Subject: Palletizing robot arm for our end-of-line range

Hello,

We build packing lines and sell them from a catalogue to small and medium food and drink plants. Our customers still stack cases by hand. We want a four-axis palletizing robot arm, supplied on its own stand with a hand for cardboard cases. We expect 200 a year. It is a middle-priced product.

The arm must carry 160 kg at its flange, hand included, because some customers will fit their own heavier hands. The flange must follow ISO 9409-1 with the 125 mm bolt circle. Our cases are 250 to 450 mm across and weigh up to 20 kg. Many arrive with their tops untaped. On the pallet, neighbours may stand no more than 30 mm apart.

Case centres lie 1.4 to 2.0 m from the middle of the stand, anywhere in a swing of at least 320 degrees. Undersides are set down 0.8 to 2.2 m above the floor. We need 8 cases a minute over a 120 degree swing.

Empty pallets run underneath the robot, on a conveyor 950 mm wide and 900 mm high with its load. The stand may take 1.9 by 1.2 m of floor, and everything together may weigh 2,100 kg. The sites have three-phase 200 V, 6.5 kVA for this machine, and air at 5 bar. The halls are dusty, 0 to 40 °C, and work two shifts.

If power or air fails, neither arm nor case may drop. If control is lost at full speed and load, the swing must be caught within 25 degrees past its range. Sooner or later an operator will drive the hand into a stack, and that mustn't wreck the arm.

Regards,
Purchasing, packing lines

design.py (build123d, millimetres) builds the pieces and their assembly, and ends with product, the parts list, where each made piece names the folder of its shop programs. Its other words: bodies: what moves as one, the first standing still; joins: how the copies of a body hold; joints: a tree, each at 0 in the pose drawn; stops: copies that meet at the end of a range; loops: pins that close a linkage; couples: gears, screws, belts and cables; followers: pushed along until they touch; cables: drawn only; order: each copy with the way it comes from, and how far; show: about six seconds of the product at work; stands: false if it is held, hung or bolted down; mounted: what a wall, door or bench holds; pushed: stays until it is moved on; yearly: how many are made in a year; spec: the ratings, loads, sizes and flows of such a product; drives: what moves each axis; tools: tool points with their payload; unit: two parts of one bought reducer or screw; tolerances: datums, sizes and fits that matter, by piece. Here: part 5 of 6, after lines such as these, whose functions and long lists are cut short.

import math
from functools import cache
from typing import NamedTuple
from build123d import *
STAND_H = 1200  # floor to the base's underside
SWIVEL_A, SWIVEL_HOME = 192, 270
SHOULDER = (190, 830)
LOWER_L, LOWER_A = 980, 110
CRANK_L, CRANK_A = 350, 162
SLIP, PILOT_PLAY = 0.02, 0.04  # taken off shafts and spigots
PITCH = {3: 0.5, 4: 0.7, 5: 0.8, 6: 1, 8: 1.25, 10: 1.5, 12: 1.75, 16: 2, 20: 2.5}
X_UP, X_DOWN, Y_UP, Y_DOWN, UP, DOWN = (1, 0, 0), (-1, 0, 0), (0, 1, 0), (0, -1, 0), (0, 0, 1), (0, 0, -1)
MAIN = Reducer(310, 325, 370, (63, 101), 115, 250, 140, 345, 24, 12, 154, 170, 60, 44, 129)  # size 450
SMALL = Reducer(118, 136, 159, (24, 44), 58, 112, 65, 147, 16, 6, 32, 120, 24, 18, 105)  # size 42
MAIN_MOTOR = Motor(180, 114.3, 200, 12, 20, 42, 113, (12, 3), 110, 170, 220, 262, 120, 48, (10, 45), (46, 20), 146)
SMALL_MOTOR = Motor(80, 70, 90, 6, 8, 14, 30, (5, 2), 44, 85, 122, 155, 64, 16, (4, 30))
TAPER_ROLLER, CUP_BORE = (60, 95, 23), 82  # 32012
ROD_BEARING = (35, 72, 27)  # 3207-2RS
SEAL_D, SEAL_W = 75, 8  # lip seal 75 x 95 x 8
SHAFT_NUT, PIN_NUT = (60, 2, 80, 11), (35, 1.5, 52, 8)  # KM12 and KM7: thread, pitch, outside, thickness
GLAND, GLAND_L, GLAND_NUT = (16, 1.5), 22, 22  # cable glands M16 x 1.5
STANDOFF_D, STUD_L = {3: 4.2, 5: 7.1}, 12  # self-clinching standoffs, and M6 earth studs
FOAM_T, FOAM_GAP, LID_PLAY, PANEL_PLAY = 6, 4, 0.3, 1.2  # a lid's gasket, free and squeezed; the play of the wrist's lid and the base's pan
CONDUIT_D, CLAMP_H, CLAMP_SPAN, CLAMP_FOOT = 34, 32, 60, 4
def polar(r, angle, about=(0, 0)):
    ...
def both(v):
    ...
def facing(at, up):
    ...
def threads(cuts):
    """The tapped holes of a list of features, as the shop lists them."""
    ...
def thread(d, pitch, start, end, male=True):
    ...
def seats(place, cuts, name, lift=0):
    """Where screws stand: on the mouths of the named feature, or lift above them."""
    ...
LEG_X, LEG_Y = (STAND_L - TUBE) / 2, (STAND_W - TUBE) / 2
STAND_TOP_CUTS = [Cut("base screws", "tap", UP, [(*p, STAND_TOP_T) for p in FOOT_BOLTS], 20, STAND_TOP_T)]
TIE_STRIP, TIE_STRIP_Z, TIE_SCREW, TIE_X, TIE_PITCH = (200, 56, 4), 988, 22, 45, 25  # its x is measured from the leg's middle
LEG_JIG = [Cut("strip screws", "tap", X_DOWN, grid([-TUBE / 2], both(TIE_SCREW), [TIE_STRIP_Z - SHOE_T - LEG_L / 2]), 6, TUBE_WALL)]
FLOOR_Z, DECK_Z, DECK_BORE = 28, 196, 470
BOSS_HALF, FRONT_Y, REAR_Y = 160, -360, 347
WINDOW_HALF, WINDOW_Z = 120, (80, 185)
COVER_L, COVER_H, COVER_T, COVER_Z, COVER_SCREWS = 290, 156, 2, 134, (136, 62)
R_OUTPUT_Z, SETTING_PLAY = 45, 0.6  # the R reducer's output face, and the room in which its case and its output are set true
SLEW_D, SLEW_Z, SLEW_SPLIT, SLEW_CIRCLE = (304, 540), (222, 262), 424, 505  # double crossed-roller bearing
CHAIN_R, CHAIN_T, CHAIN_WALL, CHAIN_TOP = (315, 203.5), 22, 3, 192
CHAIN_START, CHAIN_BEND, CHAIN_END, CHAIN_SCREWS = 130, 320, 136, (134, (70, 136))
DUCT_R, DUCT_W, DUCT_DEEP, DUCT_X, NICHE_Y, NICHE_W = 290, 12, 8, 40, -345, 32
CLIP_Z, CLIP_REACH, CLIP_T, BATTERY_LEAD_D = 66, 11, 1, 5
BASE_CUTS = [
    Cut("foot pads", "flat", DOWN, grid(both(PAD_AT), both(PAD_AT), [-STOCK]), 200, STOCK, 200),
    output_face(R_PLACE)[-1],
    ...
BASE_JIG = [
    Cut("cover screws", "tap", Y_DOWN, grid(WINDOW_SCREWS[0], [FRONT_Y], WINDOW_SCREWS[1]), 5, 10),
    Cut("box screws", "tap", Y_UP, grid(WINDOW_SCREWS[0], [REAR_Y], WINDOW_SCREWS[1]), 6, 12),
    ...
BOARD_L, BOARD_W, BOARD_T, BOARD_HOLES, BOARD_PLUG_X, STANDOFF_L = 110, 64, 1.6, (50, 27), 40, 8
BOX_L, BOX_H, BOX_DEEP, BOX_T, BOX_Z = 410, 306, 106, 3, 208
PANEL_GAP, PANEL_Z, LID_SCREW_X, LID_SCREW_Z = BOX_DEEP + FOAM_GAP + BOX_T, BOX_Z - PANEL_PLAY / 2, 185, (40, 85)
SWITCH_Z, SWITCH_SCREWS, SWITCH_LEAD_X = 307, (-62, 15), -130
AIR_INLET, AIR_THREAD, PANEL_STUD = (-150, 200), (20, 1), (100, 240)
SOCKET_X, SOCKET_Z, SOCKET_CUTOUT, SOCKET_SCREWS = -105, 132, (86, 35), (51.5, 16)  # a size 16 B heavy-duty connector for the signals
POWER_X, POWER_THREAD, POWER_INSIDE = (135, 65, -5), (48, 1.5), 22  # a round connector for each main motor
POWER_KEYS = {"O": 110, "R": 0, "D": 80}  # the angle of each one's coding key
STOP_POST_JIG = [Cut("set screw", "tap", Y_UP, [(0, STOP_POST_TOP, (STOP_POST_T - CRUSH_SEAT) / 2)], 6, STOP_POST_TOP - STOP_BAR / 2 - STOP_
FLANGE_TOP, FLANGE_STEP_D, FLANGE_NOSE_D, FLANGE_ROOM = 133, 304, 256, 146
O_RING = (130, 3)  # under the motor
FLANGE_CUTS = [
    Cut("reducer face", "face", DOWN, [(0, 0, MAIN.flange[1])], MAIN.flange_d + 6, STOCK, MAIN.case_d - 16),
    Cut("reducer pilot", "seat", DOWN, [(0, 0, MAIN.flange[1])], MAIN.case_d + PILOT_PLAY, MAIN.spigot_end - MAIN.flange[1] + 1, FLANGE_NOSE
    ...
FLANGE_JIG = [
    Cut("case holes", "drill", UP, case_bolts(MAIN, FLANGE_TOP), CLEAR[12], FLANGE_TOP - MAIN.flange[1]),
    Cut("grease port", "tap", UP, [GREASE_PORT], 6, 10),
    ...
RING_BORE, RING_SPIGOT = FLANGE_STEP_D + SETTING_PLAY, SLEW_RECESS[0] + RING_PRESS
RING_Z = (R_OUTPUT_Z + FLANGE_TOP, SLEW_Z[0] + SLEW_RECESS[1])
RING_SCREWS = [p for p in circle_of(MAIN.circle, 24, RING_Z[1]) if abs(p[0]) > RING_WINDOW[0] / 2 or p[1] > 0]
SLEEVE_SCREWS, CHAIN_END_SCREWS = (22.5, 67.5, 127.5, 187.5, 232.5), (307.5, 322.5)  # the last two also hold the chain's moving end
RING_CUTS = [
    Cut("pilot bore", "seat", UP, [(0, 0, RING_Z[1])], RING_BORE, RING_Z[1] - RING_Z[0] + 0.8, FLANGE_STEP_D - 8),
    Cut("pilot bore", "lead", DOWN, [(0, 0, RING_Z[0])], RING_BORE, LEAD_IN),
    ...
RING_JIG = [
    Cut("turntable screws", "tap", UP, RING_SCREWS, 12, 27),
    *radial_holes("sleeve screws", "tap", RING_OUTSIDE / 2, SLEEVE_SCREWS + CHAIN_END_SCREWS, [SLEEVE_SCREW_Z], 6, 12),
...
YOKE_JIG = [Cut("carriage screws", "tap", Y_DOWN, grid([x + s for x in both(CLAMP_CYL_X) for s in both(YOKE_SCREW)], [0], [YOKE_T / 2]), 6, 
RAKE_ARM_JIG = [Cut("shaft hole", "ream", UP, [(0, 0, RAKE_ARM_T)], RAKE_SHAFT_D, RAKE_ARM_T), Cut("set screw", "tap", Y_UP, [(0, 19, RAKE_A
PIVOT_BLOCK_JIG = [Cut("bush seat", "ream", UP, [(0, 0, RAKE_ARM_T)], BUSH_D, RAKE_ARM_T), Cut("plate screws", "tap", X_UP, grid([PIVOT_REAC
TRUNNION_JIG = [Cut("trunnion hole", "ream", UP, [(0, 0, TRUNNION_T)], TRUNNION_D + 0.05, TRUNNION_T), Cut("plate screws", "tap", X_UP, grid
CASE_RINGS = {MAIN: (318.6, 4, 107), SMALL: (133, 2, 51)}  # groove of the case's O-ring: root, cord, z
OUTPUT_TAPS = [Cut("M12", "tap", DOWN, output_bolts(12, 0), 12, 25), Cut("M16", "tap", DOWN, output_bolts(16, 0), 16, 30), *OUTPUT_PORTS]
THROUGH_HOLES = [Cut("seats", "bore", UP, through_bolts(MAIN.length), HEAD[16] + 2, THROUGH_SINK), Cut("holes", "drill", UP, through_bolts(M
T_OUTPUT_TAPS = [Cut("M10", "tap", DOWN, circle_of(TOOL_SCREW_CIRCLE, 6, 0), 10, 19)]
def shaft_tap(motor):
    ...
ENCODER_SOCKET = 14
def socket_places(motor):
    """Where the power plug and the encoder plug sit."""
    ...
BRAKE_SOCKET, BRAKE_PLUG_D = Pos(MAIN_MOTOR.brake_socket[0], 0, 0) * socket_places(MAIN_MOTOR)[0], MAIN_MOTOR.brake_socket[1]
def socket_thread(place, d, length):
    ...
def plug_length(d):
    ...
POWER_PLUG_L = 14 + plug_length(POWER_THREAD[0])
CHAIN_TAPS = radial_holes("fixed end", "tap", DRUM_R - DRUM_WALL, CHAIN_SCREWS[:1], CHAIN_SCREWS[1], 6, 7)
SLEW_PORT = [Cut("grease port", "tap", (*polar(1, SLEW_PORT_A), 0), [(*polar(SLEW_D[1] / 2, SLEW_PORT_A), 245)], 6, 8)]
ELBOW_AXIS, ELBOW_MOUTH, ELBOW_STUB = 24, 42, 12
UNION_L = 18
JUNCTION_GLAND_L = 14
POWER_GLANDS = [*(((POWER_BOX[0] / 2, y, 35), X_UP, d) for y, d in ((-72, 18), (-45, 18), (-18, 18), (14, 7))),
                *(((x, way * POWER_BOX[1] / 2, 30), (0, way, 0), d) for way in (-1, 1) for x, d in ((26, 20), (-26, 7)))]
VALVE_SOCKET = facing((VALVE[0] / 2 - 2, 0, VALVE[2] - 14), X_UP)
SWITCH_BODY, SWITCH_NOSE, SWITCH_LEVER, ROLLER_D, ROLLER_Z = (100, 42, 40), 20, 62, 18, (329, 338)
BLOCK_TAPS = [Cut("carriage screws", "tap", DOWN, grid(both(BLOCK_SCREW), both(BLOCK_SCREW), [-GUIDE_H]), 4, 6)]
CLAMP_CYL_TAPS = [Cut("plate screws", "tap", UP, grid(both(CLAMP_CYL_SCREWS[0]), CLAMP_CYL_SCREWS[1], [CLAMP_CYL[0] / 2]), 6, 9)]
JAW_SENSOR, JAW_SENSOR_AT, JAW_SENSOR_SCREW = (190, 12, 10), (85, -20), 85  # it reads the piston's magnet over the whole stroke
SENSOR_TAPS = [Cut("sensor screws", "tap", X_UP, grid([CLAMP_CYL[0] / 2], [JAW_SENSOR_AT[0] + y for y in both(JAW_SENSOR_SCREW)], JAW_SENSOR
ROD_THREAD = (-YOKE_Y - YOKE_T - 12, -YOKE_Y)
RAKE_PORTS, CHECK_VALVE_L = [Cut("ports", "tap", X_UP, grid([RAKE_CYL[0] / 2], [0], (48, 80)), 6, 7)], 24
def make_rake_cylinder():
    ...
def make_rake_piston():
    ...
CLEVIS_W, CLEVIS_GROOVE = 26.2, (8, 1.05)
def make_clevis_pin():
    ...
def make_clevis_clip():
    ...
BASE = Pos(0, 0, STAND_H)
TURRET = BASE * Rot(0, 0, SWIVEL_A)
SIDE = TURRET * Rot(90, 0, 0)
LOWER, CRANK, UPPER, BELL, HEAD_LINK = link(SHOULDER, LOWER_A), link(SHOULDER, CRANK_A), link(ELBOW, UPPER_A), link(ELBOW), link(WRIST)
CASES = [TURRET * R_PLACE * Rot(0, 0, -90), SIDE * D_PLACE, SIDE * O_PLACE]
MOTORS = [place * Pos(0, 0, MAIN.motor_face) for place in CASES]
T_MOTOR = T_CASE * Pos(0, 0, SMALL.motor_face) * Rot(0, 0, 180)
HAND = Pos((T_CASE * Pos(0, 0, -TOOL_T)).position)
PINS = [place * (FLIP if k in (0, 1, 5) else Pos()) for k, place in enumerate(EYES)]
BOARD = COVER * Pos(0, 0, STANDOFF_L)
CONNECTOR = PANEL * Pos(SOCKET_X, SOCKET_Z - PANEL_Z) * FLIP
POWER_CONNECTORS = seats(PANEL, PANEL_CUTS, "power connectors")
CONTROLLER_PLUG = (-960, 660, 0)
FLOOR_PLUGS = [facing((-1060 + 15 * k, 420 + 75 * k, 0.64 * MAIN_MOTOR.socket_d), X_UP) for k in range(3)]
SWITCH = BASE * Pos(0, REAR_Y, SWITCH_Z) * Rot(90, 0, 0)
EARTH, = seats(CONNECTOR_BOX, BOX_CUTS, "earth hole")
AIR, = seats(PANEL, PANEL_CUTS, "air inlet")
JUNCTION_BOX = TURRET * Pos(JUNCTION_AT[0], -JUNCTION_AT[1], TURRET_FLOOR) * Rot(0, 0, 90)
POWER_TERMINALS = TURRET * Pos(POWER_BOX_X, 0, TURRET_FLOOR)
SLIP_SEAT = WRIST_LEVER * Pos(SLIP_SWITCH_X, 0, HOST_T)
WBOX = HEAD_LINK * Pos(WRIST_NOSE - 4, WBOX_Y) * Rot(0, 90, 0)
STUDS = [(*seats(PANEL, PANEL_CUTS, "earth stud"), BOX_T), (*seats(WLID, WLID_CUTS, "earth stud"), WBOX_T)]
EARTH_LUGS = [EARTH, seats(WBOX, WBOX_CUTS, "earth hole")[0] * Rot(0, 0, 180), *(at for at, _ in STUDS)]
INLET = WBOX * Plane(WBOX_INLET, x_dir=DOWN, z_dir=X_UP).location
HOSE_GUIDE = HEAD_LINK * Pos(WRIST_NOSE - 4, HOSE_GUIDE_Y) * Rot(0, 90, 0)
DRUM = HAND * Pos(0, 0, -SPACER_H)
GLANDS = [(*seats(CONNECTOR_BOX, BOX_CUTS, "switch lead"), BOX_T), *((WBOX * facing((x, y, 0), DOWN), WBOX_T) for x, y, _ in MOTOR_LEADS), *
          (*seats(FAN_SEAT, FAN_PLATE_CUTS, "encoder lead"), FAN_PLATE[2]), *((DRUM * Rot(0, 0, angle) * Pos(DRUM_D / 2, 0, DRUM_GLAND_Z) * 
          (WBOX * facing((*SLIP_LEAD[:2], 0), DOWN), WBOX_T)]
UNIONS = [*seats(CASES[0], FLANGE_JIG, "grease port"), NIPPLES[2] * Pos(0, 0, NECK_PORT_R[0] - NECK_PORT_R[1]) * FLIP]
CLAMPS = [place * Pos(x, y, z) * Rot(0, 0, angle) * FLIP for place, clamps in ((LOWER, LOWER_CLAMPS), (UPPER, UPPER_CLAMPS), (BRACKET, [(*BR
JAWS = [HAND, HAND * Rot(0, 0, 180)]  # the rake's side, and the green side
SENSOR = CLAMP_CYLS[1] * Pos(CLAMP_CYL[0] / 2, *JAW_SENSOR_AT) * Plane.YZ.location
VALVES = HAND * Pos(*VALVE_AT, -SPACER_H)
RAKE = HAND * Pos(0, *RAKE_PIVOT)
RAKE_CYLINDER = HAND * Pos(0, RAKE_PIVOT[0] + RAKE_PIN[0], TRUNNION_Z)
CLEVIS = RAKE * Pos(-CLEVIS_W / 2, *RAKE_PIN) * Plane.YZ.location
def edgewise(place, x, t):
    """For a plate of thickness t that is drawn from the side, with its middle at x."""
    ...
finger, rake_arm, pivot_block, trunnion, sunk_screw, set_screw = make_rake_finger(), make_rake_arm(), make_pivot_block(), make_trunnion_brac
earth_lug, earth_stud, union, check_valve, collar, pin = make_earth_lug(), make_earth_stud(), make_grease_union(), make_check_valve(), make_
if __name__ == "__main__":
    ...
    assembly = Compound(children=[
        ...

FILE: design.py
        *[edgewise(RAKE, x, RAKE_COLLAR[1]) * collar for x in both(RAKE_ARM_X + (RAKE_ARM_T + RAKE_COLLAR[1]) / 2)],  # Shaft collar
        *[RAKE * Pos(x, 0, RAKE_SHAFT_D / 2 + 10 - SLIP) * set_screw for x in both(RAKE_ARM_X)],  # Set screw
        RAKE_CYLINDER * make_rake_cylinder(),  # Rake cylinder-1
        RAKE_CYLINDER * make_rake_piston(),  # Rake piston-1
        *[at * check_valve for at in seats(RAKE_CYLINDER, RAKE_PORTS, "ports")],  # Check valve
        CLEVIS * make_clevis_pin(),  # Clevis pin-1
        CLEVIS * Pos(0, 0, CLEVIS_W) * make_clevis_clip(),  # Clevis clip-1
    ])


# ================================================================ the product
CREAM, BLUE, GREY, DARK, BLACK, ZINC = "#e4e2d0 paint", "#2f7fd0 paint", "#b9bdb9 paint", "#4b4f50 paint", "#151517 paint", "zinc steel"
IRON, DUCTILE, LIGHT_CAST, MILD, SHEET = "cast iron", "ductile iron", "aluminium A356", "mild steel S235", "steel DC01"
STRUCTURAL, SHAFTING, C45, BAR_ALLOY, SHEET_ALLOY, PROFILE_ALLOY = "structural steel S355", "alloy steel 42CrMo4", "steel C45", "aluminium 6061-T6", "aluminium 5052-H32", "aluminium 6063-T6"


def made(name, material, finish, tapped=(), studs=()):
    return {name: {"folder": name.lower().replace(" ", "_"), "material": material, "finish": finish, "threads": [*threads(tapped), *studs]}}


def unit(name, finish, grams, material="steel", **more):
    return {"bought": name, "finish": finish, "material": material, "grams": grams, **more}


def screws(size, *names, finish="blackened steel"):
    return {name: {"bought": f"ISO4762 {size}", "finish": finish} for name in names}


def motor_parts(name, sold_as, motor, grams):
    power, encoder = socket_places(motor)
    brake = [socket_thread(BRAKE_SOCKET, BRAKE_PLUG_D, BRAKE_PLUG_D / 3)] * bool(motor.brake_socket)
    return {
        f"{name} stator": unit(sold_as, BLACK, grams[0]),
        f"{name} rotor": unit(sold_as, "steel", grams[1], threads=threads(shaft_tap(motor))),
        f"{name} brake": unit(sold_as, BLACK, grams[2], threads=[socket_thread(power, motor.socket_d, motor.socket_d / 3), *brake]),
        f"{name} encoder": unit(sold_as, BLACK, grams[3], "aluminium", threads=[socket_thread(encoder, ENCODER_SOCKET, 8)]),
    }


def reducer_parts(name, sold_as, grams, holes):
    return {f"{name} reducer case": unit(sold_as, "steel", grams[0]), f"{name} reducer output": unit(sold_as, "steel", grams[1], threads=threads(holes)), f"{name} input gear": unit(sold_as, "steel", grams[2])}


def coupling(d, pitch, length):
    return [thread(d, pitch, (0, 0, 0), (0, 0, length), male=False)]


def copies(name, *numbers):
    return [f"{name}-{k}" for k in numbers]


def first(name, count):
    return copies(name, *range(1, count + 1))


def batch(name, k, size):
    """The k-th run of size copies, counted from 1."""
    return copies(name, *range((k - 1) * size + 1, k * size + 1))


def spot(place, *at):
    return [round(v, 3) for v in (place * Pos(*at or (0, 0, 0))).position]


def way(place, direction=UP):
    return [round(v, 6) for v in Vector(spot(place * Pos(Vector(direction) * 1000))) / 1000 - Vector(spot(place)) / 1000]


def put(names, toward=None, travel=60, **more):
    step = {"put": [names] if isinstance(names, str) else names, **more}
    return step | {"from": list(toward), "travel": travel} if toward else step


def put_by(name, *moves):
    return {"put": [name], "path": [list(Vector(toward) * far) for toward, far in moves]}


def group(name, *steps):
    return {"group": name, "steps": list(steps)}


def hinge(name, on, moves, place, direction=UP, **more):
    return {"name": name, "type": "hinge", "on": on, "moves": moves, "at": spot(place), "axis": way(place, direction), **more}


RIGHT, LEFT, AHEAD, BACK = way(SIDE), way(SIDE, DOWN), way(SIDE, X_UP), way(SIDE, X_DOWN)
R_REDUCER = "cycloidal reducer size 450 as a component set without main bearings, ratio 129, 4410 N m, with seal and input gear"
D_REDUCER = "cycloidal reducer size 450, ratio 129, 4410 N m, with main bearings, seals and input gear"
O_REDUCER = "cycloidal reducer size 450 for through bolts, ratio 129, 4410 N m, with main bearings, seals and input gear"
T_REDUCER = "cycloidal reducer size 42, ratio 105, 412 N m, with main bearings for a moment of 1660 N m, seals and input gear"
MAIN_SERVO = "AC servo motor 5.5 kW 200 V, 35 N m at 1500 rpm, with 24 V brake 72 N m and absolute encoder"
T_SERVO = "AC servo motor 400 W 200 V, 1.27 N m at 3000 rpm, with 24 V brake 1.9 N m and absolute encoder"
SLEWING = "double-row crossed-roller slewing bearing 304 x 540 x 40, sealed"  # a bearing maker builds it to order
GUIDEWAY = "profile rail guide size 15"

CLAMP_AIR = "pneumatic cylinder bore 50 stroke 150, 5 bar, with spring-applied rod lock 1400 N, reed switches and flow controls"
RAKE_AIR = "pneumatic cylinder bore 40 stroke 60, 5 bar, with trunnion, clevis, reed switches and flow controls"
LIMIT = "latching safety limit switch 24 V, 2 NC, with roller lever and reset button"
DRIVE_BEARING = "sealed spherical roller bearing BS2-2207-2RS, 35 x 72 x 28"
LINK_BEARING = "double-row angular-contact ball bearing 3207-2RS, 35 x 72 x 27"
DRIVE_NAMES = ("R", "D", "O")
R, D, O = 1, 2, 3  # copy numbers of the main drives' parts


def gear_part(k, part):
    return f"{DRIVE_NAMES[k - 1]} {part}-1"


def drive_case(k):
    return [f"{name}-{k}" for name in ("Case dowel", "Case O-ring", "Motor flange", "Motor O-ring", "Main motor stator", "Main motor brake", "Main motor encoder", "Main power plug", "Brake plug", "Encoder plug")] + [
        gear_part(k, "reducer case"), f"Grease nipple-{k + 2}", f"Drain plug-{k + 1}", *batch("Main motor screw", k, 4)]


def output_set(k):
    return first("Crank screw", 12) if k == O else [*batch("Output screw M12", k, 21), *batch("Output screw M16", k, 6)]


def drive_output(k):
    return [gear_part(k, "reducer output"), f"Output dowel-{k}", f"Drain plug-{k + 4}", *output_set(k)]


def eye_ring(ring, k):
    return f"Drive bearing {ring} ring-{k}" if k < 3 else f"Rod bearing {ring} ring-{k - 2}"


def pin_set(k):
    """What is clamped on the pin of eye k."""
    return [("Crank pin-1", "Tail pin-1", *first("Link pin", 4))[k - 1], eye_ring("inner", k), f"Pin spacer-{k}", f"Pin nut-{k}"]


def rod_set(name, k):
    return [f"{name}-1", eye_ring("outer", 2 * k - 1), eye_ring("outer", 2 * k), *batch("Circlip", k, 2)]


def clamp_set(*numbers):
    return [name for k in numbers for name in (f"Conduit clamp-{k}", *batch("Conduit clamp screw, thread lock", k, 2))]


def jaw_set(k):
    return [f"Carriage-{k}", f"Yoke-{k}", f"Clamp piston-{k}", f"Rod nut-{k}", *batch("Guide block", k, 4), *batch("Carriage screw", k, 16), *batch("Yoke screw", k, 4), *batch("Grip pad", k, 4)]


def reducer_group(k):
    out = way(CASES[k - 1])
    return group(f"{DRIVE_NAMES[k - 1]} reducer", put([gear_part(k, "reducer case"), gear_part(k, "reducer output")]), put(f"Case O-ring-{k}", out, 40), put(f"Case dowel-{k}", out),
                 put(f"Output dowel-{k}", way(CASES[k - 1], DOWN), 20))


def flange_steps(k):
    out = way(CASES[k - 1])
    return [put(f"Motor flange-{k}", out, 90), put(["Grease union-1" if k == R else f"Grease nipple-{k + 2}", f"Drain plug-{k + 1}"], out, 20)]


def motor_steps(name, gear, screw, k, place, ring=()):
    out = way(place)
    return [
        group(f"{name} {k}", put([f"{name} {part}-{k}" for part in ("stator", "rotor", "brake", "encoder")]), put(gear, way(place, DOWN), 130), put(f"{screw}-{k}", way(place, DOWN), 110)),
        *(put(f"{r}-{k}", out, 30) for r in ring), put(f"@{name} {k}", out, 200), put(batch(f"{name} screw", k, 4), out, 60),
    ]


def main_motor_steps(k):
    return motor_steps("Main motor", gear_part(k, "input gear"), "Main gear screw", k, MOTORS[k - 1], ["Motor O-ring"])


def cup_steps(*numbers):
    """Tapered roller bearings: the odd numbers lie on the right. Both cups of a hub are pressed home before its spacer is measured."""
    return [put(f"Bearing cup-{n}", (LEFT, RIGHT)[n % 2]) for n in numbers]


def cone_steps(*numbers):
    return [step for n in numbers for step in (put(f"Bearing cone-{n}", (LEFT, RIGHT)[n % 2]), put(f"Lip seal-{n}", (LEFT, RIGHT)[n % 2], 30))]


def each(name, places, travel=20, start=1):
    """Copies that each come along their own axis."""
    return [put(f"{name}-{k}", way(place), travel) for k, place in enumerate(places, start)]


def stud_steps(k):
    at = STUDS[k - 1][0]
    return [put(f"Earth stud-{k}", way(at, DOWN), 20), put(f"Earth lug-{k + 2}", way(at), 20), put(f"Earth nut-{k}", way(at), 20)]


def rod_steps(name, k):
    eyes = (2 * k - 1, 2 * k)
    return [put(f"{name}-1"), *(put([eye_ring("outer", n), eye_ring("inner", n)], RIGHT, 50) for n in eyes), put(copies("Circlip", *eyes), RIGHT, 30),
            *(put(f"Pin spacer-{n}", way(PINS[n - 1]), 30) for n in eyes)]


def clamp_steps(*numbers):
    return [put(copies("Conduit clamp", *numbers), LEFT), put([s for k in numbers for s in batch("Conduit clamp screw, thread lock", k, 2)], LEFT)]


def gland_steps(*numbers):
    return [step for k in numbers for step in (put(f"Cable gland-{k}", way(GLANDS[k - 1][0]), 12), put(f"Gland nut-{k}", way(GLANDS[k - 1][0], DOWN), 12))]


def carriage_steps(k):
    out = way(JAWS[k - 1], Y_DOWN)
    return [group(f"carriage {k}", put(f"Carriage-{k}"), put(f"Yoke-{k}", UP), put(batch("Yoke screw", k, 4), DOWN)),
            put(f"@carriage {k}", out, 200), put(batch("Carriage screw", k, 16), DOWN), put(f"Rod nut-{k}", out, 40)]


# ---------------------------------------------------------------- cables and hoses
def on(body, place, *points):
    """Points of a cable on one body, each (x, y, z), or (x, y, z, heading)."""
    return [(body, Vector(spot(place, *p[:3])), Vector(way(place, p[3])) if p[3:] else None) for p in points]


def cable(d, *runs):
    """Where a point has no heading, the cable runs on from the point before it toward the next."""
    points = [p for run in runs for p in run]
    headings = [heading if heading is not None else (points[k + 1][1] - at).normalized() + (at - points[k - 1][1]).normalized() for k, (_, at, heading) in enumerate(points)]
    return {"d": d, "finish": "black rubber", "through": [[body, list(at), [round(v, 4) for v in h.normalized()]] for (body, at, _), h in zip(points, headings)]}


def radial(r, angle, z, out=0, round_=0, up=0):
    """A point about the z axis, with its heading outward, counterclockwise and up."""
    return (*polar(r, angle), z, (*polar(out, angle, polar(round_, angle + 90)), up))


def coil(r, start, end, z, rise=0, about=(0, 0), grow=0):
    count = math.ceil(abs(end - start) / 30)
    points = [radial(r + grow * k / count, start + (end - start) * k / count, z + rise * k / count, grow, (r + grow * k / count) * math.radians(end - start), rise) for k in range(count + 1)]
    return [(x + about[0], y + about[1], z, heading) for x, y, z, heading in points]


PANEL_Y = REAR_Y + PANEL_GAP
SOCKET_Y = PANEL_Y - 12


def swivel_run(lane):
    """From the base's connectors through the chain, in by the torque ring's comb, and up beside the R motor to the fan plate's."""
    across, z, (outer, inner) = LANES[lane].across, LANES[lane].z, CHAIN_R
    bend, window_z = (outer - inner) / 2, min(max(z, 96), 174)
    if lane < 3:
        start = on("base", POWER_CONNECTORS[lane], (0, 0, -POWER_INSIDE, DOWN))
    else:
        start = on("base", AIR, (0, 0, -20, DOWN)) if lane == 6 else on("base", BASE, (SOCKET_X + 85 - 17 * lane, SOCKET_Y, SOCKET_Z, Y_DOWN))
    entry = (-20 - 9 * lane, REAR_Y + 2, window_z, (-1, -0.6 - 0.3 * (lane > 2), 0))
    turn = (across, 226, 178, UP) if lane < 3 else (across + 22, 224, (z + LANE_Z) / 2 + 12, (-1, 0, 0.6))
    return [*start, *on("base", BASE, *[(-30 - 4 * lane, 400, window_z + 4, Y_DOWN)] * (lane > 2), entry, radial(outer, 113, (window_z + z) / 2, 0, 1, (z - window_z) / 120), *coil(outer, CHAIN_START, CHAIN_BEND, z)),
            *on("turret", BASE, *coil(bend, CHAIN_BEND + 30, CHAIN_BEND + 150, z, 0, polar(inner + bend, CHAIN_BEND)), *coil(inner, CHAIN_BEND, CHAIN_END, z)),
            *on("turret", TURRET, *((x, -math.sqrt(r ** 2 - x ** 2), high, heading)
                                    for x, r, high, heading in (turn, (across, 190, LANE_Z, Y_UP), (across, 162, LANE_Z, Y_UP), (across, 120, 256, UP), (across, 120, 290, UP))),
                (across, FAN_WINDOW_Y, TURRET_FLOOR - 20, UP), (across, FAN_WINDOW_Y, TURRET_FLOOR + 8, UP))]


def plug_end(body, place, d):
    return on(body, place, (0, 0, plug_length(d), DOWN))


def power_gland(k, way=1):
    at, heading, _ = POWER_GLANDS[k]
    return on("turret", POWER_TERMINALS * facing(at, heading), (0, 0, JUNCTION_GLAND_L, (0, 0, way)))


def to_power_box(lane):
    return swivel_run(lane) + on("turret", TURRET, (LANES[lane].across - 40, FAN_WINDOW_Y + 4 * lane, 550 + 9 * lane, X_DOWN)) + power_gland(lane, -1)


def shoulder_lead(k, y):
    """From the power box, round the back of a cheek, to the motor on the side y = 1 or -1."""
    return power_gland(k) + on("turret", TURRET, (-200, 200 * y, 535), (-110, 375 * y, 505), (50, 475 * y, 490), (172, 522 * y, 555))


def brake_lead(k, y):
    return power_gland(k) + on("turret", TURRET, (-222, 205 * y, 532), (-122, 388 * y, 505), (40, 492 * y, 492), (160 - 30 * y, 540 * y, 560))


def junction(gland, heading=Y_UP):
    x, z, _ = JUNCTION_GLANDS[gland]
    return on("turret", JUNCTION_BOX, (x, JUNCTION[0] / 2 + JUNCTION_GLAND_L, z, heading))


def encoder_lead(gland, y, *floor):
    return junction(gland) + on("turret", TURRET, *floor, (-192, 205 * y, 518), (-160, 298 * y, 516), (-105, 368 * y, 490), (50, 490 * y, 478), (165, 560 * y, 560), (SHOULDER[0], 581 * y, 690))


def to_junction(lane, gland):
    return swivel_run(lane) + on("turret", TURRET, (LANES[lane].across + 40, JUNCTION_GLANDS[gland][0] / 3 - 80, 554)) + junction(gland, Y_DOWN)


def through(body, *clamps):
    return [p for k in clamps for p in on(body, CLAMPS[k - 1], (0, 0, CLAMP_H, X_UP))]


def hand_lead(k, *climb):
    """From the terminals down the hose guide, outward through the spiral, and up inside the drum's wall to a gland."""
    (x, y, deep), across, front = HAND_LEADS[k], (k - 0.5) * LEAD_D, HOSE_GUIDE_T + LEAD_D / 2
    start, z = SWIVEL_A + 20, DRUM_T + DRUM_FLOOR_T + (k + 0.5) * LEAD_D
    spiral = coil(SPIRAL_R[0], start, start + SPIRAL_TURN, z, grow=SPIRAL_R[1] - SPIRAL_R[0])
    return [*on("wrist", WBOX, (TERMINAL_AT[0] + 32, TERMINAL_AT[1] - 8 * k, 20, X_UP), (x - 18, -12, 38), (x, y + 10, deep, Y_DOWN), (x, y - GLAND_L, deep, Y_DOWN)),
            *on("wrist", HOSE_GUIDE, (across, -85, front, Y_DOWN), (across, -115, front, Y_DOWN)), *on("wrist", DRUM, *spiral[:len(spiral) // 2]), *on("hand", DRUM, *spiral[len(spiral) // 2:]),
            *on("hand", DRUM, *((*polar(r, angle), high) for r, angle, high in climb)), *on("hand", GLANDS[6 + k][0], (0, 0, -10, UP), (0, 0, GLAND_L, UP))]


def battery_lead():
    """From the board, with slack behind the cover, down the niche, along the groove, and up to the signal connector."""
    y, z = NICHE_Y + CLIP_T + BATTERY_LEAD_D / 2, FLOOR_Z - DUCT_DEEP + 3
    return [*on("base", BOARD, (BOARD_PLUG_X, 0, BOARD_T, UP)),
            *on("base", BASE, (BOARD_PLUG_X + 22, -337, COVER_Z, X_UP), (95, y, 112, DOWN), (66, y, 96, X_DOWN), (DUCT_X, y, CLIP_Z + 6, DOWN), (DUCT_X, y, z + 18, DOWN), (DUCT_X, y + 18, z, Y_UP),
                (DUCT_X, -302, z, Y_UP), *coil(DUCT_R, -78, 78, z), (DUCT_X, 305, z, Y_UP), (DUCT_X, 320, z + 15, UP), (DUCT_X, 320, WINDOW_Z[0] - 5, UP), (DUCT_X - 6, REAR_Y, WINDOW_Z[0] + 14, (-0.4, 1, 0)),
                (-70, 385, 84, X_DOWN), (SOCKET_X - 32, SOCKET_Y, SOCKET_Z - 8, Y_UP))]


def controller_cable(k):
    """The three motors' cables and the signals': they lie coiled on the pedestal, and go down by the tie strip."""
    start = on("base", POWER_CONNECTORS[k], (0, 0, POWER_PLUG_L, UP)) if k < 3 else on("base", CONNECTOR, (0, 0, 80, UP))
    x, r, z, y = (*POWER_X, SOCKET_X)[k], 150 - 26 * (k % 2), 63 - 48 * (k // 2), LEG_Y + TIE_X + TIE_PITCH * k
    end = plug_end("base", FLOOR_PLUGS[k], MAIN_MOTOR.socket_d) if k < 3 else on("base", Pos(CONTROLLER_PLUG), (0, 0, 22, X_DOWN))
    return [*start, *on("base", BASE, (x - 95, PANEL_Y + 250 - 26 * k, 125, X_DOWN), (-330, 590 - 26 * k, 118), *coil(r, 0, -560, z + 36, -36, (-565, 215))),
            *on("base", Pos(), (-752, y - 65, STAND_H + z + 1, (-1, 0.5, 0)), (-806, y - 25, STAND_H - 70, DOWN), (-767, y, TIE_STRIP_Z, DOWN), (-785, y, 200, DOWN)), *end]


POWER_PLUGS, ENCODER_PLUGS = ([plug_end("turret", place * socket_places(MAIN_MOTOR)[k], d) for place in MOTORS] for k, d in enumerate((MAIN_MOTOR.socket_d, ENCODER_SOCKET)))
BRAKE_PLUGS = [plug_end("turret", place * BRAKE_SOCKET, BRAKE_PLUG_D) for place in MOTORS]
T_PLUGS = [plug_end("wrist", T_MOTOR * place, d) for place, d in zip(socket_places(SMALL_MOTOR), (SMALL_MOTOR.socket_d, ENCODER_SOCKET))]
VALVE_FRONT, VALVE_END, VALVE_PORT_Z = VALVE_AT[1] - VALVE[1] / 2, VALVE_AT[0] + VALVE[0] / 2, 13 - SPACER_H
LUG_END = (0, -20, 3, Y_DOWN)
CABLES = [
    *(cable(d, controller_cable(k)) for k, d in enumerate((24, 24, 24, 18))),
    # Motor power and brakes of O, R and D: to the power box, and from there to the motors.
    *(cable(LANES[lane].d, to_power_box(lane)) for lane in range(4)),
    *(cable(d, on("turret", TURRET, (x, -z, TURRET_FLOOR, DOWN), (x, -z, 470, DOWN)), end) for (x, z), d, end in zip(R_LEADS, (20, 7), (POWER_PLUGS[0], BRAKE_PLUGS[0]))),
    cable(20, shoulder_lead(4, -1), POWER_PLUGS[1]), cable(7, brake_lead(5, -1), BRAKE_PLUGS[1]), cable(20, shoulder_lead(6, 1), POWER_PLUGS[2]), cable(7, brake_lead(7, 1), BRAKE_PLUGS[2]),
    # Encoders, T power with the hand's signals, and air, to the junction box; from there the main encoders and the fan.
    *(cable(LANES[lane].d, to_junction(lane, gland)) for lane, gland in enumerate(("encoders", "wrist", "air"), 4)),
    cable(6, junction("R"), on("turret", TURRET, (92, 48, 562), (*FAN_GLAND, 540, DOWN), (*FAN_GLAND, 490, DOWN), (20, 112, 458), (-80, 85, 455), (-138, 28, 458)), ENCODER_PLUGS[0]),
    cable(6, encoder_lead("D", -1, (100, -118, 522), (0, -160, 518), (-150, -158, 518)), ENCODER_PLUGS[1]),
    cable(6, encoder_lead("O", 1, (100, 50, 522), (80, 128, 520), (0, 140, 518), (-62, 108, 518), (-125, 82, 518), (-172, 115, 518)), ENCODER_PLUGS[2]),
    cable(5, junction("fan"), on("turret", TURRET, (98, -22, 522), (58, -40, 519, X_DOWN))),
    # The R reducer's grease hose.
    cable(6, on("turret", UNIONS[0], (0, 0, UNION_L, UP), (0, 0, 90, UP)), on("turret", UNIONS[1], (0, 0, UNION_L, DOWN))),
    # Overtravel switch, encoder battery, and the earth leads of base, panel, wrist box and lid.
    cable(5, on("base", SWITCH, (SWITCH_NOSE - SWITCH_BODY[0], 0, 30, X_DOWN), (SWITCH_LEAD_X + 20, 0, 44)), on("base", GLANDS[0][0], (0, 0, GLAND_L, DOWN), (0, 0, -10, DOWN)),
          on("base", BASE, (-122, REAR_Y + 55, 215, (0.1, 0, -1)), (SOCKET_X - 15, SOCKET_Y, SOCKET_Z + 10, Y_UP))),
    cable(BATTERY_LEAD_D, battery_lead()),
    cable(7, on("base", EARTH, LUG_END), on("base", BASE, (138, REAR_Y + 36, 182, Y_UP), (POWER_X[0], PANEL_Y - POWER_INSIDE, SOCKET_Z + 14, Y_UP))),
    cable(5, on("base", EARTH, LUG_END), on("base", BASE, (128, REAR_Y + 30, 196), (108, REAR_Y + 78, 192)), on("base", EARTH_LUGS[2], (*LUG_END[:3], Y_UP))),
    cable(3, on("wrist", EARTH_LUGS[1], LUG_END), on("wrist", WBOX, (TERMINAL_AT[0] + 32, TERMINAL_AT[1] - 4, 12, X_DOWN))),
    cable(3, on("wrist", EARTH_LUGS[3], LUG_END), on("wrist", WBOX, (-30, -38, 72), (-70, -25, 62), (TERMINAL_AT[0] - 15, TERMINAL_AT[1], WBOX_T + 30, DOWN))),
    # The conduit carries T power, T encoder, the hand's signals and air to the wrist.
    cable(CONDUIT_D, on("turret", JUNCTION_BOX, (0, 0, JUNCTION[2] + 22, UP)), on("lower arm", LOWER, (130, 0, 30, X_UP), (330, -16, 5), (*CONDUIT_HOLE, -94, (0.8, -0.05, -0.6))), through("lower arm", 1, 2),
          on("lower arm", SIDE, (-190, 1672, -158)), on("upper arm", SIDE, (-293, 1766, -158), (-320, 1840, -150), (-286, 1921, -135), (-190, 1954, -112)), through("upper arm", 5, 4, 3),
          on("upper arm", SIDE, (893, 1378, -128)), on("wrist", HEAD_LINK, (0, 18, -140, X_UP)), through("wrist", 6), on("wrist", HEAD_LINK, (245, 82, -140)), on("wrist", INLET, (ELBOW_MOUTH - 15, 0, ELBOW_AXIS, X_DOWN))),
    cable(12, on("wrist", INLET, (0, 0, 0, DOWN)), on("wrist", WBOX, (20, 22, 66), (TERMINAL_AT[0] + 18, TERMINAL_AT[1], WBOX_T + 30, (-1, 0, -1)))),
    *(cable(d, on("wrist", WBOX, (TERMINAL_AT[0] + 32, TERMINAL_AT[1] + 14 - 7 * k, 26, X_UP), (x - 32, y, 44 - 8 * k, X_UP), (x, y, 10, DOWN), (x, y, -GLAND_L, DOWN)), on("wrist", HEAD_LINK, *points), T_PLUGS[k])
      for k, (d, (x, y, _), points) in enumerate(zip((8, 6), MOTOR_LEADS, ([(276, 104, -116)], [(290, 106, -66), (276, 168, -100)])))),
    # The slip switch, with slack for the lever to turn by 30 degrees.
    cable(5, on("wrist", SLIP_SEAT, (SLIP_SWITCH[0], 0, SLIP_SWITCH[2] / 2, X_UP)), on("wrist", HEAD_LINK, (175, 148, 136, X_UP)),
          on("wrist", WBOX, (*SLIP_LEAD[:2], -GLAND_L, UP), (*SLIP_LEAD[:2], 32, UP), (SLIP_LEAD[0], 22, 52, Y_DOWN), (SLIP_LEAD[0], 2, WBOX_T + 30, DOWN))),
    # The hand: air by the regulators to the valves, their signals, two hoses to each cylinder, and one to each rod lock.
    cable(LEAD_D, hand_lead(0, (180, 125, 14), (168, 152, 50), (152, 180, 78)), on("hand", HAND, (-240, -92, -22), (-232, -130, -108), (-229, REGULATOR_Y[0] + 24, -140, Y_DOWN))),
    cable(LEAD_D, hand_lead(1, (181, 135, 30), (182, 165, 38), (181, 195, 46), (168, 222, 62), (152, 247, 80)), on("hand", HAND, (5, -246, -2), (75, -246, -4), (104, -242, -24)), plug_end("hand", VALVES * VALVE_SOCKET, BRAKE_PLUG_D)),
    cable(8, on("hand", HAND, (-240, REGULATOR_Y[0] + 24, -152, Y_UP), (-240, REGULATOR_Y[1] - 24, -152, Y_UP))),
    cable(8, on("hand", HAND, (-232, REGULATOR_Y[0] - 24, -128, Y_DOWN), (-228, -262, -95), (-180, -262, -70), (VALVE_AT[0] - VALVE[0] / 2, VALVE_AT[1] - 14, VALVE_PORT_Z, X_UP))),
    cable(8, on("hand", HAND, (-232, REGULATOR_Y[1] + 24, -150, Y_UP), (-252, 30, -135), (-270, -10, -118, Y_DOWN), (-268, -195, -90), (-200, -230, -64), (VALVE_AT[0] - VALVE[0] / 2, VALVE_AT[1] + 14, VALVE_PORT_Z, X_UP))),
    *(cable(6, on("hand", HAND, (5 - 14 * k, VALVE_FRONT, VALVE_PORT_Z, Y_DOWN), (120 - 12 * k, -385, -85)), on("rake jaw", HAND, (228 - 8 * k, -395, -190), (252 - 8 * k, -395, -275), (190, -385, -335 + 6 * k)),
            on("rake cylinder", port, (0, 0, CHECK_VALVE_L, DOWN))) for k, port in enumerate(seats(RAKE_CYLINDER, RAKE_PORTS, "ports"))),
    *(cable(6, on("hand", HAND, (VALVE_END, VALVE_AT[1] + 8 + 7 * (k % 3), VALVE_PORT_Z + 8 * (k // 3), X_UP), (68 + 7 * (k // 3), VALVE_AT[1] + 4 + 7 * (k % 3), -96, DOWN), (lane, -180, -125, Y_UP), (lane, y - 30, -125, Y_UP),
                   (math.copysign(CLAMP_CYL_X - CLAMP_CYL[0] / 2, lane), y, CLAMP_CYL_Z, (lane, 0, 0)))) for k, (lane, y) in enumerate(((-44, -40), (-36, -5), (-28, 185), (44, 5), (36, 40)))),
    cable(6, on("hand", HAND, (VALVE_END, VALVE_AT[1] - 14, VALVE_PORT_Z, X_UP), (CLAMP_CYL_X - 10, -248, -98, DOWN), (CLAMP_CYL_X, -CLAMP_CYL_Y[1], CLAMP_CYL_Z, Y_UP))),
    cable(4, on("hand", SENSOR, (JAW_SENSOR[0] / 2, 0, JAW_SENSOR[2] / 2, X_UP)), on("hand", HAND, (73, -206, -148), (86, -220, -120, UP), (86, -220, -84, UP), (VALVE_END, VALVE_AT[1] + 22, VALVE_PORT_Z + 16, X_DOWN))),
]


def fit(d, z, size, position=0.05, about=(0, 0)):
    """A bore or spigot along z that is held closer than its process would."""
    return {"at": [*about, z], "d": round(d, 2), "size": size, "position": position, "ra": 1.6}


def drawing(datum, *features):
    return {"general": "ISO 2768-mK", "datums": [list(datum), [features[0]["at"][0] + features[0]["d"] / 2, *features[0]["at"][1:]]], "features": list(features)}


# The bands lie on the sizes as drawn, and away from the mate, so that no register has less than its drawn play. The dowel holes of each pair are reamed together.
TOLERANCES = {
    "Base": drawing((SLEW_CIRCLE / 2 - 12, 0, SLEW_Z[0]), fit(SLEW_D[1] + PILOT_PLAY, SLEW_Z[0] + 3, "H7"), fit(MAIN.pilot_d - PILOT_PLAY - SETTING_PLAY, R_OUTPUT_Z + 3, "h8", 0.1)),
    "Motor flange": drawing((MAIN.circle / 2, 0, MAIN.flange[1]), fit(MAIN.case_d + PILOT_PLAY, MAIN.flange[1] + 8, "H7", 0.04), fit(MAIN_MOTOR.spigot_d + PILOT_PLAY, MAIN.motor_face - 8, "H7", 0.04),
                            fit(FLANGE_STEP_D - PILOT_PLAY, FLANGE_TOP + 3, "h8")),
    "Torque ring": drawing((MAIN.circle / 2 - 12, 0, RING_Z[1]), fit(RING_SPIGOT, RING_Z[1] - 3, [0, 0.06]), fit(RING_BORE, RING_Z[0] + 3, "H8", 0.1)),
    "Turntable": drawing((NECK_R - 15, 0, NECK_Z), fit(SLEW_D[0] - PILOT_PLAY, NECK_Z - 3, "h8"), fit(TABLE_PILOT, TABLE_Z[1] - 4, "H7", 0.1)),
    "Turret": drawing((SHOULDER[0] + MAIN.circle / 2 + 10, SHOULDER[1], CASE_SEAT_Z), *(fit(MAIN.case_d + PILOT_PLAY, z, "H7", 0.1, SHOULDER) for z in both(10 - CASE_SEAT_Z))),
    "Lower arm": drawing((-MAIN.pilot_d / 2 - 20, 0, OUTPUT_Z), fit(MAIN.pilot_d - PILOT_PLAY, OUTPUT_Z + 3, "h7", 0.15), fit(SEAL_D, FORK_Z - 20, "H7", 0.15, (LOWER_L, 0)), fit(TAPER_ROLLER[0], 20 - FORK_Z, "H7", 0.15, (LOWER_L, 0))),
    "Drive crank": drawing((MAIN.pilot_d / 2 + 60, 0, -OUTPUT_Z), fit(MAIN.pilot_d - PILOT_PLAY, -OUTPUT_Z - 3, "h7", 0.1), fit(ROD_BEARING[0], -HOST_Z - 20, "H7", 0.1, (CRANK_L, 0))),
    "together": [["Pedestal top", "Base"], ["Turntable", "Overtravel dog"], ["Base", "Stop bed"], ["Wrist housing", "Collision clamp ring"], ["Hand spacer", "Hand plate"]],
}

SHOW_JAW = CARRIAGE_Y - PAD_T - 300 / 2

product = {
    "name": "Four-axis palletizing robot arm, 160 kg",
    "yearly": 200,
    "pieces": {
        **made("Pedestal foot", MILD, CREAM), **made("Pedestal leg", MILD, CREAM, LEG_JIG), **made("Long beam", MILD, CREAM), **made("Cross beam", MILD, CREAM),
        **made("Pedestal panel", MILD, CREAM), **made("Pedestal top", MILD, CREAM, STAND_TOP_CUTS), **made("Tie strip", MILD, CREAM),
        **made("Base", IRON, CREAM, BASE_CUTS + BASE_JIG), **made("Stop block", MILD, ZINC), **made("Battery cover", SHEET, GREY), **made("Battery board", "FR4", "green"),
        **made("Stop bed", STRUCTURAL, CREAM), **made("Stop post", STRUCTURAL, CREAM, STOP_POST_JIG), **made("Stop bar", SHAFTING, "blackened steel"), **made("Stop slider", STRUCTURAL, ZINC), **made("Crush tube", PROFILE_ALLOY, "aluminium"),
        **made("Chain glide", "acetal (POM)", "white plastic"), **made("Chain sleeve", "galvanised steel DX51D", ZINC),
        **made("Connector box", SHEET, CREAM), **made("Connector box end", SHEET, CREAM), **made("Connector panel", SHEET, CREAM), **made("Cable comb", "rubber NBR", "black rubber"),
        **made("Motor flange", IRON, CREAM, FLANGE_CUTS + FLANGE_JIG), **made("Torque ring", STRUCTURAL, "blackened steel", RING_CUTS + RING_JIG),
        **made("Turntable", IRON, CREAM, TURNTABLE_CUTS + TURNTABLE_JIG), **made("Overtravel dog", STRUCTURAL, ZINC), **made("Striker", STRUCTURAL, ZINC),
        **made("Turret", DUCTILE, CREAM, CHEEK_FIXTURE + TURRET_CUTS + TURRET_JIG), **made("Fan plate", SHEET, CREAM),

        **made("Drive crank", DUCTILE, CREAM, CRANK_CUTS + CRANK_JIG), **made("Lower arm", DUCTILE, CREAM, LOWER_FIXTURE + LOWER_CUTS + LOWER_JIG),
        **made("Upper arm", LIGHT_CAST, CREAM, UPPER_FIXTURE + UPPER_JIG), **made("Bell crank", LIGHT_CAST, CREAM, BELL_JIG),
        **made("Drive rod", DUCTILE, CREAM), **made("Rear levelling rod", DUCTILE, CREAM), **made("Front levelling rod", LIGHT_CAST, CREAM),
        **made("Elbow shaft", SHAFTING, "blackened steel", studs=[nut_thread(SHAFT_NUT, SHAFT_NUT_Z, -1), nut_thread(SHAFT_NUT, BELL_NUT_Z, 1)]),
        **made("Wrist shaft", SHAFTING, ZINC, studs=[nut_thread(SHAFT_NUT, WRIST_NUT_Z, 1)]),
        **made("Crank pin", SHAFTING, "blackened steel", studs=[nut_thread(PIN_NUT, DRIVE_PIN_NUT_Z, 1)]),
        **made("Tail pin", SHAFTING, "blackened steel", studs=[nut_thread(PIN_NUT, DRIVE_PIN_NUT_Z, 1)]),
        **made("Link pin", SHAFTING, "blackened steel", studs=[nut_thread(PIN_NUT, LINK_PIN_NUT_Z, 1)]),
        **made("Seal ring", C45, "blackened steel"), **made("Cone spacer", C45, "blackened steel"), **made("Cone shim", C45, "blackened steel"), **made("Pin spacer", C45, "blackened steel"),
        **made("Wrist sleeve", C45, "blackened steel"), **made("Elbow washer", MILD, ZINC), **made("Wrist box end", SHEET_ALLOY, GREY), **made("Wrist inlet wall", SHEET_ALLOY, GREY),
        **made("Wrist housing", LIGHT_CAST, DARK, WRIST_CUTS), **made("Wrist lever", STRUCTURAL, DARK, LEVER_JIG), **made("Collision clamp ring", C45, ZINC), **made("Slip washer", "phosphor bronze", "bronze"),
        **made("Tool flange", C45, "blackened steel", TOOL_JIG), **made("Wrist box", SHEET_ALLOY, GREY), **made("Wrist box lid", SHEET_ALLOY, GREY), **made("Conduit bracket", MILD, ZINC, BRACKET_JIG),
        **made("Hand spacer", BAR_ALLOY, "aluminium"), **made("Hand plate", BAR_ALLOY, "aluminium", HAND_PLATE_JIG), **made("Hose drum", SHEET_ALLOY, CREAM),
        **made("Drum floor", "acetal (POM)", "white plastic"), **made("Hose guide", MILD, ZINC),
        **made("Hand rail", PROFILE_ALLOY, "aluminium", RAIL_JIG), **made("End cover", SHEET_ALLOY, BLUE), **made("Carriage", PROFILE_ALLOY, "aluminium", CARRIAGE_JIG),
        **made("Yoke", BAR_ALLOY, "aluminium", YOKE_JIG), **made("Side plate", SHEET_ALLOY, BLUE), **made("Clamp plate", BAR_ALLOY, "aluminium"), **made("Grip pad", "rubber NBR", "#0c2a26 rubber"),
        **made("Pivot block", BAR_ALLOY, "aluminium", PIVOT_BLOCK_JIG), **made("Trunnion bracket", MILD, ZINC, TRUNNION_JIG),
        **made("Rake bar", MILD, ZINC), **made("Rake finger", STRUCTURAL, ZINC), **made("Rake arm", MILD, ZINC, RAKE_ARM_JIG), **made("Rake lever", MILD, ZINC), **made("Rake shaft", "stainless steel 303", "stainless steel"),
        "Slewing outer ring": unit(SLEWING, CREAM, 26000, threads=threads(SLEW_PORT)), "Slewing inner ring": unit(SLEWING, "steel", 21000),
        **reducer_parts("R", R_REDUCER, (9000, 51000, 1600), OUTPUT_TAPS), **reducer_parts("D", D_REDUCER, (10000, 56400, 1600), OUTPUT_TAPS),
        **reducer_parts("O", O_REDUCER, (10000, 54000, 1600), THROUGH_HOLES), **reducer_parts("T", T_REDUCER, (1900, 4400, 220), T_OUTPUT_TAPS),
        **motor_parts("Main motor", MAIN_SERVO, MAIN_MOTOR, (14000, 8500, 4500, 600)), **motor_parts("T motor", T_SERVO, SMALL_MOTOR, (1500, 600, 700, 150)),
        "Main power plug": unit("keyed round power plug M48, 4 poles, 120 A", "black plastic", 380, "aluminium", threads=coupling(MAIN_MOTOR.socket_d, 1, 18)),
        **{f"{axis} controller plug": unit(f"round power plug M48, 4 poles, 120 A, for 16 mm2, coded by a key at {key} degrees", "black plastic", 380, "aluminium") for axis, key in POWER_KEYS.items()},
        **{f"{axis} power connector": unit(f"round panel socket M48 x 1.5 with its plug, 4 poles, 120 A, coded by a key at {key} degrees", "black plastic", 620, "aluminium",
                                           threads=[thread(*POWER_THREAD, (0, 0, 0), (0, 0, -POWER_INSIDE))]) for axis, key in POWER_KEYS.items()},
        "Power connector nut": unit("jam nut M48 x 1.5", ZINC, 30, threads=coupling(*POWER_THREAD, 6)),
        "Brake plug": unit("keyed round brake plug M20, 2 poles, 10 A", "black plastic", 45, "aluminium", threads=coupling(BRAKE_PLUG_D, 1, 9)),
        "Valve plug": unit("keyed round signal plug M20, 19 poles", "black plastic", 45, "aluminium", threads=coupling(BRAKE_PLUG_D, 1, 9)),
        "T power plug": unit("keyed round power plug M16, 6 poles, 10 A", "black plastic", 30, "aluminium", threads=coupling(SMALL_MOTOR.socket_d, 1, 8)),
        "Encoder plug": unit("keyed round encoder plug M14, 10 poles", "black plastic", 25, "aluminium", threads=coupling(ENCODER_SOCKET, 1, 9)),
        "Harness connector": unit("heavy-duty connector size 16 B with hood, 72 poles, 10 A", GREY, 600, "aluminium"),
        "Controller plug": unit("heavy-duty plug size 16 B with hood, 72 poles, 10 A", GREY, 450, "aluminium"),
        "Conduit elbow": unit("conduit elbow 90 degrees NW29, M40 x 1.5", "black plastic", 60, "PA6", threads=[thread(*INLET_THREAD, (0, 0, 0), (0, 0, -ELBOW_STUB))]),
        "Elbow nut": unit("gland lock nut M40 x 1.5", "black plastic", 5, "PA6", threads=coupling(*INLET_THREAD, 7)),
        "Cable gland": unit("cable gland M16 x 1.5 with strain relief", "black plastic", 6, "PA6", threads=[thread(*GLAND, (0, 0, 0), (0, 0, -9))]),
        "Gland nut": unit("gland lock nut M16 x 1.5", "black plastic", 1, "PA6", threads=coupling(*GLAND, 5)),
        "Junction box": unit("junction box IP65 with terminals, air union, conduit gland and cable glands", GREY, 500, "aluminium"),
        "Power box": unit("terminal box IP65 with 12 terminals 16 mm2 125 A, 6 for the brakes, and cable glands", GREY, 1100, "aluminium"),
        "Cable chain": unit("energy chain 152 x 16 inside, radius 56, with reverse bend, dividers and a fixed end with strain relief", "black plastic", 3000, "PA6-GF30", threads=threads(CHAIN_TAPS)),
        "Battery lead clip": unit("cable P-clip for 5 mm, M5", ZINC, 3),
        "Chain end": unit("moving end bracket for an energy chain, with strain relief", ZINC, 90),
        "Panel gasket": unit("self-adhesive EPDM foam strip 15 x 6", "black rubber", 18, "foam"), "Wrist lid gasket": unit("self-adhesive EPDM foam strip 10 x 6", "black rubber", 6, "foam"),
        "Terminal block": unit("terminal block, 2 x 16 ways, with air union", "grey plastic", 90, "PA6"),
        "Overtravel switch": unit(LIMIT, "black plastic", 160, "PA6"), "Switch lever": unit(LIMIT, "steel", 40),
        "Slip switch": unit("sealed snap-action switch 28 x 16 x 10, IP67, 24 V 2 A, normally closed, opens after 1 mm, with lead", "black plastic", 8, "PA6"),
        "Fan": unit("axial fan 120 mm 24 V 6 W", "black plastic", 260, "PBT-GF30"), "Fan guard": unit("wire finger guard 120 mm", "chrome", 30),
        "Air inlet": unit("push-in bulkhead union for 10 mm hose, M20 x 1", "chrome", 60, "brass", threads=[thread(*AIR_THREAD, (0, 0, 0), (0, 0, -20))]),
        "Air inlet nut": unit("bulkhead nut M20 x 1", "chrome", 8, "brass", threads=coupling(*AIR_THREAD, 5)),
        "Earth lug": unit("ring terminal M6, tinned", "steel", 3, "copper"),
        **{name: {"bought": f"ORING {size[0]}x{size[1]}", "material": "rubber NBR"} for name, size in (("Case O-ring", CASE_RINGS[MAIN]), ("T O-ring", CASE_RINGS[SMALL]), ("Motor O-ring", O_RING))},
        "Bearing cup": unit("tapered roller bearing 32012, 60 x 95 x 23", "steel", 200), "Bearing cone": unit("tapered roller bearing 32012, 60 x 95 x 23", "steel", 390),
        "Lip seal": unit("rotary shaft seal 75 x 95 x 8", "black rubber", 35, "rubber NBR"),
        "Drive bearing outer ring": unit(DRIVE_BEARING, "steel", 280), "Drive bearing inner ring": unit(DRIVE_BEARING, "steel", 240),
        "Rod bearing outer ring": unit(LINK_BEARING, "steel", 240), "Rod bearing inner ring": unit(LINK_BEARING, "steel", 200),
        "Circlip": unit("circlip DIN 472 72 x 2.5", "blackened steel", 18, "spring steel", flexible=True),
        "Shaft nut": unit("self-locking shaft nut KM12, M60 x 2", "blackened steel", 160, threads=coupling(*SHAFT_NUT[:2], SHAFT_NUT[3])),
        "Pin nut": unit("self-locking shaft nut KM7, M35 x 1.5", "blackened steel", 60, threads=coupling(*PIN_NUT[:2], PIN_NUT[3])),
        "Core plug": unit("cup plug DIN 443, 70", CREAM, 60),
        "Lifting eye": unit("lifting eye bolt DIN 580 M20", "blackened steel", 450, threads=[thread(20, PITCH[20], (0, 0, 0), (0, 0, -30))]),
        "Stop buffer": unit("polyurethane stop buffer 80 x 50 on a steel plate, M12 stud, 1 kJ at 80 kN", "#d9cfae plastic", 380, "TPU", threads=[thread(12, PITCH[12], (0, 0, 0), (0, 0, -18))]),
        "Stop pin": unit("shoulder screw 13 x 30 with long thread M10", "blackened steel", 80, threads=[thread(10, PITCH[10], (0, 0, 0), (0, 0, -45))]),
        "Peg": unit("spacer bolt 25 x 40, M8", ZINC, 150, threads=[thread(8, PITCH[8], (0, 0, 0), (0, 0, -12))]),
        "Nut cap": unit("push-on protective cap 52", "#e4e2d0 plastic", 12, "LDPE"), "Shaft collar": unit("clamp collar 16 x 34 x 13", "blackened steel", 65),
        "Grease union": unit("straight union M6 x 1 for 6 mm grease hose", ZINC, 9, threads=[thread(6, 1, (0, 0, 0), (0, 0, -6))]),
        "Check valve": unit("pilot-operated check valve for a cylinder port, 6 mm hose", "chrome", 25, "brass", threads=[thread(6, 1, (0, 0, 0), (0, 0, -5))]),
        "Elbow buffer": unit("rubber-metal buffer rail 30 x 130", "black rubber", 220, "rubber NR"),
        "Conduit clamp": unit("conduit clamp NW29", ZINC, 70),
        "Grease nipple": unit("grease nipple M6 x 1", ZINC, 4, threads=[thread(6, 1, (0, 0, 0), (0, 0, -6))]),
        "Drain plug": unit("screw plug M8 with captive seal", ZINC, 5, threads=[thread(8, PITCH[8], (0, 0, 0), (0, 0, -8))]),
        "Guide rail": unit(GUIDEWAY, "steel", 900), "Guide block": unit(GUIDEWAY, "blackened steel", 180, threads=threads(BLOCK_TAPS)),
        "Clamp cylinder": unit(CLAMP_AIR, "aluminium", 2000, "aluminium", threads=threads(CLAMP_CYL_TAPS + SENSOR_TAPS)),
        "Jaw sensor": unit("magnetic position sensor for cylinders, 160 mm, repeats to 0.1 mm, 24 V, 4 to 20 mA", "black plastic", 45, "PA6"),
        "Clamp piston": unit(CLAMP_AIR, "chrome", 600, threads=[thread(16, PITCH[16], (0, ROD_THREAD[0], 0), (0, ROD_THREAD[1], 0))]),
        "Rake cylinder": unit(RAKE_AIR, "#dcdcd2 paint", 650, "aluminium", threads=threads(RAKE_PORTS)), "Rake piston": unit(RAKE_AIR, "chrome", 350),
        # The green jaw's valve is a 5/3, and its rod lock has a 3/2; the other two are double-solenoid 5/2, which stay put when the power fails. The rake jaw's lock hangs on the supply.
        "Valve block": unit("manifold with 4 solenoid valves 24 V 0.4 W, non-return valves in both supplies and a pressure switch", "#d8d6c4 plastic", 700, "aluminium", threads=[socket_thread(VALVE_SOCKET, BRAKE_PLUG_D, BRAKE_PLUG_D / 3)]),
        "Regulator": unit("air pressure regulator with filter, G1/4, 0 to 8 bar", "#d8d6c4 plastic", 300, "aluminium"),
        "Bush": unit("sintered bronze bush 16 x 20 x 20", "bronze", 16, "sintered bronze"),
        "Standoff": {"bought": f"STANDOFF M3x{STANDOFF_L}"}, "Panel standoff": {"bought": f"STANDOFF M5x{BOX_T + FOAM_GAP}"}, "Clinch nut M4": {"bought": "CLINCH M4"}, "Clinch nut M5": {"bought": "CLINCH M5"},
        **{f"{name} dowel": {"bought": "ISO2338 10x24"} for name in ("Tool", "Hand", "Clamp", "Turntable", "Ring", "Output")}, "Case dowel": {"bought": "ISO2338 10x60"}, "Foot dowel": {"bought": "ISO2338 16x40"},
        "Stop dowel": {"bought": "ISO2338 16x40"}, "Dog dowel": unit("hardened dowel pin ISO 8734, 12 x 24", "steel", 21), "Stop bar screw": {"bought": "ISO4026 M6x10"},
        "Earth stud": {"bought": f"STUD M6x{STUD_L}"}, "Earth nut": {"bought": "ISO4032 M6"}, "Middle nut": {"bought": "ISO4032 M6"}, "Glide screw": {"bought": "ISO10642 M6x20"}, "Floor screw": {"bought": "ISO10642 M6x20"},
        "Clevis pin": unit("headed clevis pin 10 x 26 with clip groove", ZINC, 20), "Clevis clip": {"bought": "DIN6799 8"},
        "Rod nut": {"bought": "ISO4035 M16"}, "Terminal nut": {"bought": "ISO4032 M4"}, "Sunk screw": {"bought": "ISO10642 M6x20"}, "Set screw": {"bought": "ISO4026 M6x10"},
        # The main motors' screws and the crank's reach into the grease, and go in with thread sealant; the T motor stands above its grease, on flange sealant.
        **screws("M20x65", "Foot screw"), **screws("M16x55", "Output screw M16"), **screws("M12x90", "R case screw", "Shoulder case screw", "Turntable screw"),
        **screws("M16x150", "Crank screw"),
        **screws("M12x50", "Slewing screw", "Output screw M12"), **screws("M12x45", "Turret screw", "Dog screw", "Stop bed screw"), **screws("M12x40", "Main motor screw"),
        **screws("M10x120", "Hand screw"), **screws("M10x45", "Stop block screw", "Main gear screw"), **screws("M10x25", "Tool flange screw"),
        **screws("M8x45", "Collision clamp screw"), **screws("M8x25", "Wrist shaft screw", "Rail screw"),
        **screws("M6x30", "T case screw"), **screws("M6x20", "Elbow buffer screw", "T motor screw", "Cylinder screw", "Yoke screw"),
        **screws("M6x12", "Connector box screw", "Earth screw", "Conduit clamp screw, thread lock", "Wrist box screw", "End cover screw", "Middle screw", "Plate screw", "Sleeve screw", finish=ZINC),
        **screws("M6x20", "Chain screw", finish=ZINC), **screws("M6x16", "Bracket screw", "Clamp plate screw", "Hose guide screw", "Chain end screw", finish=ZINC), **screws("M6x10", "Wrist clamp screw, thread lock", "Tie strip screw", finish=ZINC),
        **screws("M5x20", "Switch screw"), **screws("M5x12", "Fan plate screw, thread lock", "Junction box screw", "Power box screw", "Valve screw", "Regulator screw"),
        **screws("M5x10", "Battery cover screw", "Clip screw", finish=ZINC), **screws("M5x10", "Panel screw"),
        **screws("M4x45", "Fan screw"), **screws("M4x30", "T gear screw"), **screws("M4x20", "Guide screw"), **screws("M4x16", "Sensor screw"), **screws("M4x12", "Carriage screw", "Terminal screw"),
        **screws("M4x10", "Connector screw"), **screws("M4x8", "Wrist lid screw"), **screws("M3x6", "Board screw"), **screws("M3x16", "Slip switch screw"),
    },
    "bodies": {
        "base": ["Base-1", *drive_output(R)],
        "turret": ["Turret-1", "Turntable-1", "Torque ring-1", "Ring dowel-1", "Slewing inner ring-1", "Overtravel dog-1", "Striker-1", "Fan plate-1", "Fan-1", "Fan guard-1", "Junction box-1", "Power box-1", "Peg-1",
                   "Chain sleeve-1", "Chain end-1", "Cable gland-6", "Gland nut-6", *drive_case(R), *drive_case(D), *drive_case(O), *pin_set(3), *batch("Clinch nut M4", 2, 4),
                   *first("R case screw", 24), *first("Shoulder case screw", 48), *first("Turntable screw", len(RING_SCREWS)), *first("Turret screw", TABLE_SCREWS), "Turntable dowel-1", *first("Stop buffer", 3), *first("Sleeve screw", len(SLEEVE_SCREWS)),
                   *(name for kind in ("Dog screw", "Dog dowel", "Lifting eye", "Junction box screw", "Power box screw", "Cable comb", "Grease union", "Chain end screw") for name in first(kind, 2)),
                   *first("Fan plate screw, thread lock", 4), *first("Fan screw", 4)],
        "lower arm": ["Lower arm-1", "Elbow shaft-1", "Elbow washer-1", *first("Elbow buffer", 2), "Stop buffer-4", "Cone spacer-1", "Cone shim-1", *drive_output(D), *first("Elbow buffer screw", 4), *copies("Bearing cone", 1, 2, 5, 6), *first("Seal ring", 2),
                      *first("Shaft nut", 2), *clamp_set(1, 2)],
        "crank": ["Drive crank-1", *drive_output(O), *pin_set(1)],
        "upper arm": ["Upper arm-1", "Nut cap-1", *first("Bearing cup", 4), *first("Lip seal", 4), *first("Core plug", 3), *copies("Grease nipple", 6, 7), *pin_set(2), *clamp_set(3, 4, 5)],
        "bell crank": ["Bell crank-1", "Grease nipple-8", *copies("Bearing cup", 5, 6), *copies("Lip seal", 5, 6), *pin_set(4), *pin_set(5)],
        "drive rod": rod_set("Drive rod", 1), "rear rod": rod_set("Rear levelling rod", 2), "front rod": rod_set("Front levelling rod", 3),
